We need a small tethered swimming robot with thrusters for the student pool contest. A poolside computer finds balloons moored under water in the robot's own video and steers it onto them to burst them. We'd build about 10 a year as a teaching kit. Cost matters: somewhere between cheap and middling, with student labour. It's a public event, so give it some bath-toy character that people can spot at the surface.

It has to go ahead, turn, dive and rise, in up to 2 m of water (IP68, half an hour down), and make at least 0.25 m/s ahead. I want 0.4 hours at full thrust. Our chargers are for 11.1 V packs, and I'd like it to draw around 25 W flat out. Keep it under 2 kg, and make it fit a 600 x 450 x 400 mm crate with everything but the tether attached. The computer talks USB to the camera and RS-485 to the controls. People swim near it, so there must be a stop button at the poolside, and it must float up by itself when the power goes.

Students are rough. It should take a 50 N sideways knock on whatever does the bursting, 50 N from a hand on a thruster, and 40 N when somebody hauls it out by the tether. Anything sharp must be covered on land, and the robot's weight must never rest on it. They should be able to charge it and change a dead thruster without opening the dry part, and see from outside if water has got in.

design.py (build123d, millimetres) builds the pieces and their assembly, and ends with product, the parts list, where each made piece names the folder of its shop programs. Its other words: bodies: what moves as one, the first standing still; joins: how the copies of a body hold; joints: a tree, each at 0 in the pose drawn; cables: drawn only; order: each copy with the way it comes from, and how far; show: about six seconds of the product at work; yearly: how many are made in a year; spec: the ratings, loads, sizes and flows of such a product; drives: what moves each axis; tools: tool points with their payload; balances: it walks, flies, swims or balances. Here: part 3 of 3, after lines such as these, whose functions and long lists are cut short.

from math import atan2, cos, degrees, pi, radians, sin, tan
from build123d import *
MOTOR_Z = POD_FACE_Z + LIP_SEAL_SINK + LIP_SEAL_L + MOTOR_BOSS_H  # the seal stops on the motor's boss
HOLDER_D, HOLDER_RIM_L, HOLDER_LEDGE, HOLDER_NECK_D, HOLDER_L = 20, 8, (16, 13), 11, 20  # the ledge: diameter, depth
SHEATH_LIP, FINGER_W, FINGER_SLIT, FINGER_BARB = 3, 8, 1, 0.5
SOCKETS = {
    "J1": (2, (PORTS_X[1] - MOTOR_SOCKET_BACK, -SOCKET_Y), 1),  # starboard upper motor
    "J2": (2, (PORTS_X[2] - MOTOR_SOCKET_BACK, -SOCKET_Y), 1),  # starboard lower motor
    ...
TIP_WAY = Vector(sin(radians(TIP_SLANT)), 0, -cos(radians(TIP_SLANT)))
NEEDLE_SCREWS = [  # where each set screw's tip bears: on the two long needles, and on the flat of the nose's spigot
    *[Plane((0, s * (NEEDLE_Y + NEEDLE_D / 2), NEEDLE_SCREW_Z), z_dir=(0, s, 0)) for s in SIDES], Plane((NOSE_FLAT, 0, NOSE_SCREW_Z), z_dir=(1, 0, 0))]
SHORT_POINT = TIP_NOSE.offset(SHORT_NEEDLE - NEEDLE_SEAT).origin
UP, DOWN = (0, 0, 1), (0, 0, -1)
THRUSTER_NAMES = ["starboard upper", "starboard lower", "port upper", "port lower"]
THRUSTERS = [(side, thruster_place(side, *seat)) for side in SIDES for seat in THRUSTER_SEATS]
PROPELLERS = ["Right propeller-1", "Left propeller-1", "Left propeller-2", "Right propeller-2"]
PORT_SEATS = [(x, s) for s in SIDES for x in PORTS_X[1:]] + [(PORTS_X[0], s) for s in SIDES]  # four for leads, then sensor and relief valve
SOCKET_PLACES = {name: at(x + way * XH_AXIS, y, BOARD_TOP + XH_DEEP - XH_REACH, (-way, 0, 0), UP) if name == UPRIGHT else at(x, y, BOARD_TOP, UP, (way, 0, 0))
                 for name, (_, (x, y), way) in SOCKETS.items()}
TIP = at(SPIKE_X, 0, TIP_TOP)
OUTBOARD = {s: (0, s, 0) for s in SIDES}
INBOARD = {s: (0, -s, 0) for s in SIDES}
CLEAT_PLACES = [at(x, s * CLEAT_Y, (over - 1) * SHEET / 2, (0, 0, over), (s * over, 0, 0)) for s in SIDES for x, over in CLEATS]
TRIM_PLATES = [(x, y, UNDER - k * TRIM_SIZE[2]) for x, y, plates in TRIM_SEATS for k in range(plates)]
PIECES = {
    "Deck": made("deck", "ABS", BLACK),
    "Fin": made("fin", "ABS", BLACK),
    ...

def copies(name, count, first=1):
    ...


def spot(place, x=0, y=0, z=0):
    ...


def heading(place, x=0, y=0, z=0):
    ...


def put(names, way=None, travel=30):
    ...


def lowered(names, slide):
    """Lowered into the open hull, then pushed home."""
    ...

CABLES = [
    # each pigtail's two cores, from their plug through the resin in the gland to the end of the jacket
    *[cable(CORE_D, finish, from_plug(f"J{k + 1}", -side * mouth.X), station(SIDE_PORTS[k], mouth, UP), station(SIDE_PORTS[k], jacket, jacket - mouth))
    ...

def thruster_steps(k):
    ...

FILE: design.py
def side_steps(side, plate):
    first = 1 if side < 0 else 3
    return {"group": plate, "steps": [
        put(f"{plate}-1"), put(f"@thruster {first}", OUTBOARD[side], 60), put(copies("Saddle screw", 2, 2 * first - 1), INBOARD[side], 15),
        put(f"@thruster {first + 1}", OUTBOARD[side], 60), put(copies("Saddle screw", 2, 2 * first + 1), INBOARD[side], 15)]}


def cleat_steps(k):
    place, first = CLEAT_PLACES[k], 3 * k + 1
    return {"group": f"cleat {k + 1}", "steps": [
        put(f"Cleat-{k + 1}"), put(f"Cleat nut-{first}", heading(place, z=1), 10), put(copies("Cleat nut", 2, first + 1), heading(place, z=-1), 12)]}


def gland_parts(kind, n):
    return [f"{kind} gland {part}-{n}" for part in ("body", "seal", "dome")]


SIDE_FITTINGS = [*[[f"@pigtail {n}"] for n in range(1, 5)], gland_parts("Port", 1), [f"Relief valve {part}-1" for part in ("body", "seal", "cap", "umbrella")]]
SIDE_LOCKNUTS = [*copies("Lead gland locknut", 4), "Port gland locknut-1", "Relief valve locknut-1"]
CONNECTORS = dict(zip(SOCKETS, [("Motor", n) for n in range(1, 5)] + [("Battery", 1), ("Tether", 1), ("Sensor", 1)]))
SOCKET_COPIES = [f"{kind} socket-{n}" for kind, n in CONNECTORS.values()]
SOLDERED = [*SOCKET_COPIES, "Controller-1", "Thermal switch-1", "Relay-1", "Transceiver-1"]

# Each pigtail is clamped and potted in its gland on the bench. The hull is closed and vacuum-tested off the deck, where an open spanner
# reaches every dome from below; to retighten one it comes off again by its four screws. The thrusters' leads are spliced to the pigtails outside.
# The finished robot is vacuum-tested again through the relief valve's body, then soaked for 30 minutes at 2 m and run both ways,
# with a meter between the water and the tether's ground core: a splice that leaks shows there.
# The spike is built with its sheath at hand. The sheath moves to its peg once the robot floats, and back before it is lifted out;
# on land the robot lies on a thruster and the sheath's foot, or the plunger's knob is pulled and the sheathed spike is drawn out.
ORDER = [
    *[step for k in range(4) for step in thruster_steps(k)],
    side_steps(-1, "Starboard plate"),
    side_steps(1, "Port plate"),
    {"group": "board", "steps": [put("Board-1"), put(SOLDERED, UP, 15), put("Gap pad-1", UP, 10)]},
    {"group": "camera", "steps": [put("Camera bracket-1"), put("Camera-1", UP, 15), put(copies("Camera screw", 2), UP, 15)]},
    {"group": "lid", "steps": [put("Lid-1"), put("Battery pad-1", DOWN, 10)]},
    *[{"group": f"pigtail {n}", "steps": [put(gland_parts("Lead", n)), put(f"Gland potting-{n}") | {"in_place": "poured"}]} for n in range(1, 5)],
    {"group": "hull", "steps": [
        put("Hull-1"), put(copies("Lid insert", 12) + copies("Boss insert", 6), UP, 40), put(copies("Floor insert", 4), DOWN, 10),
        put("Window-1", DOWN, 15),
        *[step for fitting, nut, (_, s) in zip(SIDE_FITTINGS, SIDE_LOCKNUTS, PORT_SEATS) for step in (put(fitting, OUTBOARD[s]), lowered(nut, (0, -6 * s, 0)))],
        put(gland_parts("Stern", 1), (-1, 0, 0)), lowered("Stern gland locknut-1", (6, 0, 0)), put("Pressure sensor-1", OUTBOARD[-1], 35),
        put("@board", UP, 40), put(copies("Board screw", 2), UP, 35), put("@camera", UP, 35), put("Battery cradle-1", UP, 35),
        put(copies("Foot screw", 2) + copies("Cradle screw", 2), UP, 35), put("Battery-1", UP, 35),
        *[lowered(f"{kind} plug-{n}", heading(SOCKET_PLACES[name], x=6)) for name, (kind, n) in CONNECTORS.items()],
        put("Lid seal-1", UP, 10), put("@lid", UP), put(copies("Lid washer", 12), UP, 10), put(copies("Lid screw", 12), UP, 15)]},
    {"group": "nose", "steps": [put("Needle nose-1"), put("Short needle-1", TIP_WAY, 15)]},
    {"group": "spike", "steps": [
        put("Needle holder-1"), put("Spike rod-1", UP, 15), put("Rod ring-1", UP, 10), put("@nose", DOWN, 15), put(copies("Long needle", 2), DOWN, 20),
        *[put(f"Needle screw-{n}", tip.z_dir, 10) for n, tip in enumerate(NEEDLE_SCREWS, 1)]]},
    *[cleat_steps(k) for k in range(4)],
    {"group": "socket", "steps": [put("Spike socket-1"), put("Plunger insert-1", (1, 0, 0), 15)]},
    put("Deck-1"),
    put(copies("Trim insert", 6), DOWN, 10), put(copies("Trim screw", 6), DOWN, 10),
    put("@socket", DOWN), put(copies("Socket screw", 4), UP, 20), put(copies("Socket nut", 4), DOWN),
    *[step for n, place in enumerate(CLEAT_PLACES, 1) for step in (
        put(f"@cleat {n}", heading(place, z=1), 15), put(f"Cleat washer-{n}", heading(place, z=-1), 10), put(f"Cleat screw-{n}", heading(place, z=-1), 20))],
    put("@hull", UP, 40), put(copies("Hull screw", 4), DOWN, 15), put(copies("Float", 2), UP, 15),
    *[step for n, s, plate in ((1, -1, "Starboard plate"), (2, 1, "Port plate")) for step in (
        put(f"Fin-{n}", OUTBOARD[s]), put(f"Fin washer-{n}", OUTBOARD[s]), put(f"Fin screw-{n}", OUTBOARD[s]), put(f"@{plate}", OUTBOARD[s]),
        put(copies("Plate washer", 3, 3 * n - 2), OUTBOARD[s], 60), put(copies("Plate screw", 3, 3 * n - 2), OUTBOARD[s], 75))],
    put(copies("Core sleeve", 8)) | {"in_place": "threaded"}, put(copies("Lead splice", 4)) | {"in_place": "threaded"},
    put("Lid panel-1", UP, 10), put("Camera shade-1", UP, 10), put(copies("Duck", 2), UP),
    put("Tether clamp-2", UP), put("Tether clamp-1", UP), put(copies("Tether screw", 2), UP), put(copies("Tether nut", 2), DOWN),
    *[put(name, DOWN, 20) for name in copies("Trim weight", len(TRIM_PLATES))], put(copies("Trim nut", 6), DOWN, 20),
    put("@spike", DOWN), put(["Plunger body-1", "Plunger pin-1"], (1, 0, 0), 22),
    {"put": ["Needle sheath-1"], "path": [[0, HOLDER_L + SHEATH_LIP + 1, 0], [0, 0, -40]]},
]

JOINS = [
    # every insert is melted in hot and held by its knurl
    *[[insert, "Hull-1", "press"] for insert in copies("Lid insert", 12) + copies("Boss insert", 6) + copies("Floor insert", 4)],
    *[[f"{name}-{k + 1}", f"Saddle-{k // 2 + 1}", "press"] for name in ("Saddle insert", "Tongue insert") for k in range(8)],
    *[[insert, "Deck-1", "press"] for insert in copies("Trim insert", 6)], ["Plunger insert-1", "Spike socket-1", "press"],
    *[join for n in range(1, 5) for join in (
        [f"Lip seal-{n}", f"Pod-{n}", "press"], *[[insert, PROPELLERS[n - 1], "press"] for insert in copies("Hub insert", 2, 2 * n - 1)],
        [f"Motor-{n}", f"Pod-{n}", "glue"],  # the can is bedded in heat-conducting epoxy
        [f"Nose cone-{n}", f"Pod-{n}", "glue"], [f"Potting-{n}", f"Nose cone-{n}", "glue"],
        [f"Boot-{n}", f"Nose cone-{n}", "glue"], [f"Boot-{n}", f"Potting-{n}", "glue"],
        [f"Duct-{n}", f"Pod-{n}", "clamp"], [f"Pod clamp-{n}", f"Pod-{n}", "clamp"])],
    ["Window-1", "Hull-1", "glue"], ["Lid panel-1", "Lid-1", "glue"], ["Camera shade-1", "Lid-1", "glue"],
    ["Duck-1", "Lid panel-1", "glue"], ["Duck-2", "Deck-1", "glue"], ["Battery pad-1", "Lid-1", "glue"],
    *[[pad, "Deck-1", "glue"] for pad in copies("Float", 2)],
    ["Pressure sensor-1", "Port gland seal-1", "press"],  # squeezed by the gland's dome
    *[[f"Gland potting-{n}", f"Lead gland body-{n}", "glue"] for n in range(1, 5)],
    *[[f"Core sleeve-{k + 1}", f"Lead splice-{k // 2 + 1}", "glue"] for k in range(8)],
    *[[nut, f"Cleat-{k + 1}", "snap"] for k in range(4) for nut in copies("Cleat nut", 2, 3 * k + 2)],
    *[[part, "Board-1", "solder"] for part in SOLDERED], ["Gap pad-1", "Thermal switch-1", "glue"],
    *[[f"{kind} plug-{n}", f"{kind} socket-{n}", "snap"] for kind, n in CONNECTORS.values()],
    ["Spike rod-1", "Needle holder-1", "glue"], ["Short needle-1", "Needle nose-1", "glue"], ["Needle sheath-1", "Spike socket-1", "snap"],
]


def thrust(*turns):
    """Turns of the four propellers, counted so that plus pushes the robot toward each pod's nose."""
    return {name: 360 * n * (1 if PROPELLERS[k].startswith("Right") else -1) for k, (name, n) in enumerate(zip(THRUSTER_NAMES, turns))}


product = {
    "name": "Balloon-hunting swimming robot",
    "yearly": 10,  # a teaching kit for one contest a year
    "pieces": PIECES,
    "bodies": {"frame": ["Deck-1"], **{f"{name} propeller": [PROPELLERS[k], f"Motor shaft-{k + 1}", f"Thrust washer-{k + 1}",
                                                            *copies("Hub insert", 2, 2 * k + 1), *copies("Set screw", 2, 2 * k + 1)]
                                       for k, name in enumerate(THRUSTER_NAMES)}},
    "joins": JOINS,
    "joints": [{"name": name, "type": "hinge", "on": "frame", "moves": f"{name} propeller", "at": spot(place, z=MOTOR_Z), "axis": heading(place, z=1)}
               for name, (_, place) in zip(THRUSTER_NAMES, THRUSTERS)],
    # Direct drive on 11.1 V, less 0.7 mN m for the seal. The propeller takes 5 mN m and 0.55 A at 5000 rpm, for about 1.3 N of thrust.
    # The can is bedded in the aluminium pod, about 1 K/W to the water: in a 28 C pool the winding reaches about 65 C at full speed,
    # 85 C at the rated 7 mN m, and 100 C when jammed, where the bridge's limit of 0.78 A sets the peak torque.
    # The thrust lines meet 73 ahead of the centre of buoyancy, and the righting moment is 192 N mm, so a dive dips the bow.
    # It is run with the upper pair ahead at half thrust and the lower astern at a third: 0.9 N straight down, 0.8 N after the spare lift,
    # about 0.15 m/s with the bow 30 degrees low. The run bursts the balloon; at rest it presses the needles on with 0.45 N. With the motors off it rises.
    "drives": [{"joint": name, "by": [f"Motor-{n}", f"Motor shaft-{n}"], "rated": 0.007, "peak": 0.008, "speed": 30000, "brake": False}
               for n, name in enumerate(THRUSTER_NAMES, 1)],
    "tools": [{"on": "Needle holder-1", "at": spot(TIP, *SHORT_POINT), "payload_kg": 0}],
    "balances": True,  # it swims
    # Rails
    #   Battery 11.1 V, 26 A at most: two red and two black leads, J5, slow fuse F1 4 A. Its thermistor goes to the controller's A7.
    #   Motor rail 11.1 V, 2.2 A running and 3.1 A with all four jammed: from F1 through relay K1 (6 A) to bridges U1 to U4. A6 reads its voltage.
    #   Switched rail 11.1 V, 0.1 A: from F1 through F2 1 A and thermal switch SW1 or diode D2 beside it, up the tether to the poolside on switch, and back to regulator U5.
    #   Logic 5 V, 0.05 A: U5 to the controller and transceiver U6. Sensor 3.3 V, 2 mA: from the controller's 3V3 pin to J7.
    #   Camera 5 V, 0.12 A: from the poolside computer, by the tether's USB cable.
    #   Charging, with the switch off and the relief valve's cap out: 12.6 V at 0.5 A down the tether to J6.1 and J6.5; the pack balances its own cells.
    #   D2 blocks that way, so all charge passes SW1, which lies against the pack and opens at 45 C.
    #   With the cap left in, or under water, the valve opens 0.1 bar over the outside, which is 170 N on the lid or 14 N an insert,
    #   and its 19 mm2 pass about 1 litre a second at 0.2 bar.
    # Loads and inputs
    #   Starboard upper and lower motors: U1 and U2 (DRV8871, limited to 0.78 A), J1 and J2, white leads 2 x 0.25 mm2.
    #   Port upper and lower motors: U3 and U4, J3 and J4, the same leads. There are no brakes or encoders.
    #   Pressure sensor: I2C on J7 through level shifters Q1 and Q2, black lead. Commands: RS-485 on J6, by the tether's seven-core cable.
    #   New code goes down the same pair, with the lid shut: the poolside adapter raises J6.7, Q3 resets the controller, and its Optiboot
    #   bootloader, built for RS-485, turns the line round by pin D2. The transceiver pulls RX only through diode D3, so USB works on the bench too.
    #   Stop button: at the poolside, between the switched rail and K1's coil; pressing it, switching off or a cut tether drops the motor rail.
    "cables": CABLES,
    "order": ORDER,
    "show": [
        {"move": thrust(3, 3, 3, 3), "seconds": 1.5, "steady": True},  # ahead
        {"move": thrust(5, 5, 1, 1), "seconds": 1.2, "steady": True},  # turn to port, toward a balloon
        {"move": thrust(7, 7, 3, 3), "seconds": 1, "steady": True},  # run in over it
        {"move": thrust(10, 4, 6, 0), "seconds": 1.3, "steady": True},  # dive the spike into it
        {"move": thrust(8, 6, 4, 2), "seconds": 1, "steady": True},  # rise
    ],
    # It is trimmed to 0.1 N of spare lift, so that it floats by the lid duck, with every blade under water; each trim plate takes 0.06 N.
    "spec": {"grams": 1590, "volts": 11.1, "watts": 25, "ip": 68, "run_hours": 0.4,
             "loads": [{"on": "Needle holder-1", "newtons": 50, "way": [1, 0, 0]},  # a knock on the spike
                       {"on": "Duct-1", "newtons": 50, "way": [0, 0, -1]},  # a hand on a thruster
                       {"on": "Tether clamp-1", "newtons": 40, "way": [-1, 0, 0]}]},  # hauled out by the tether
}
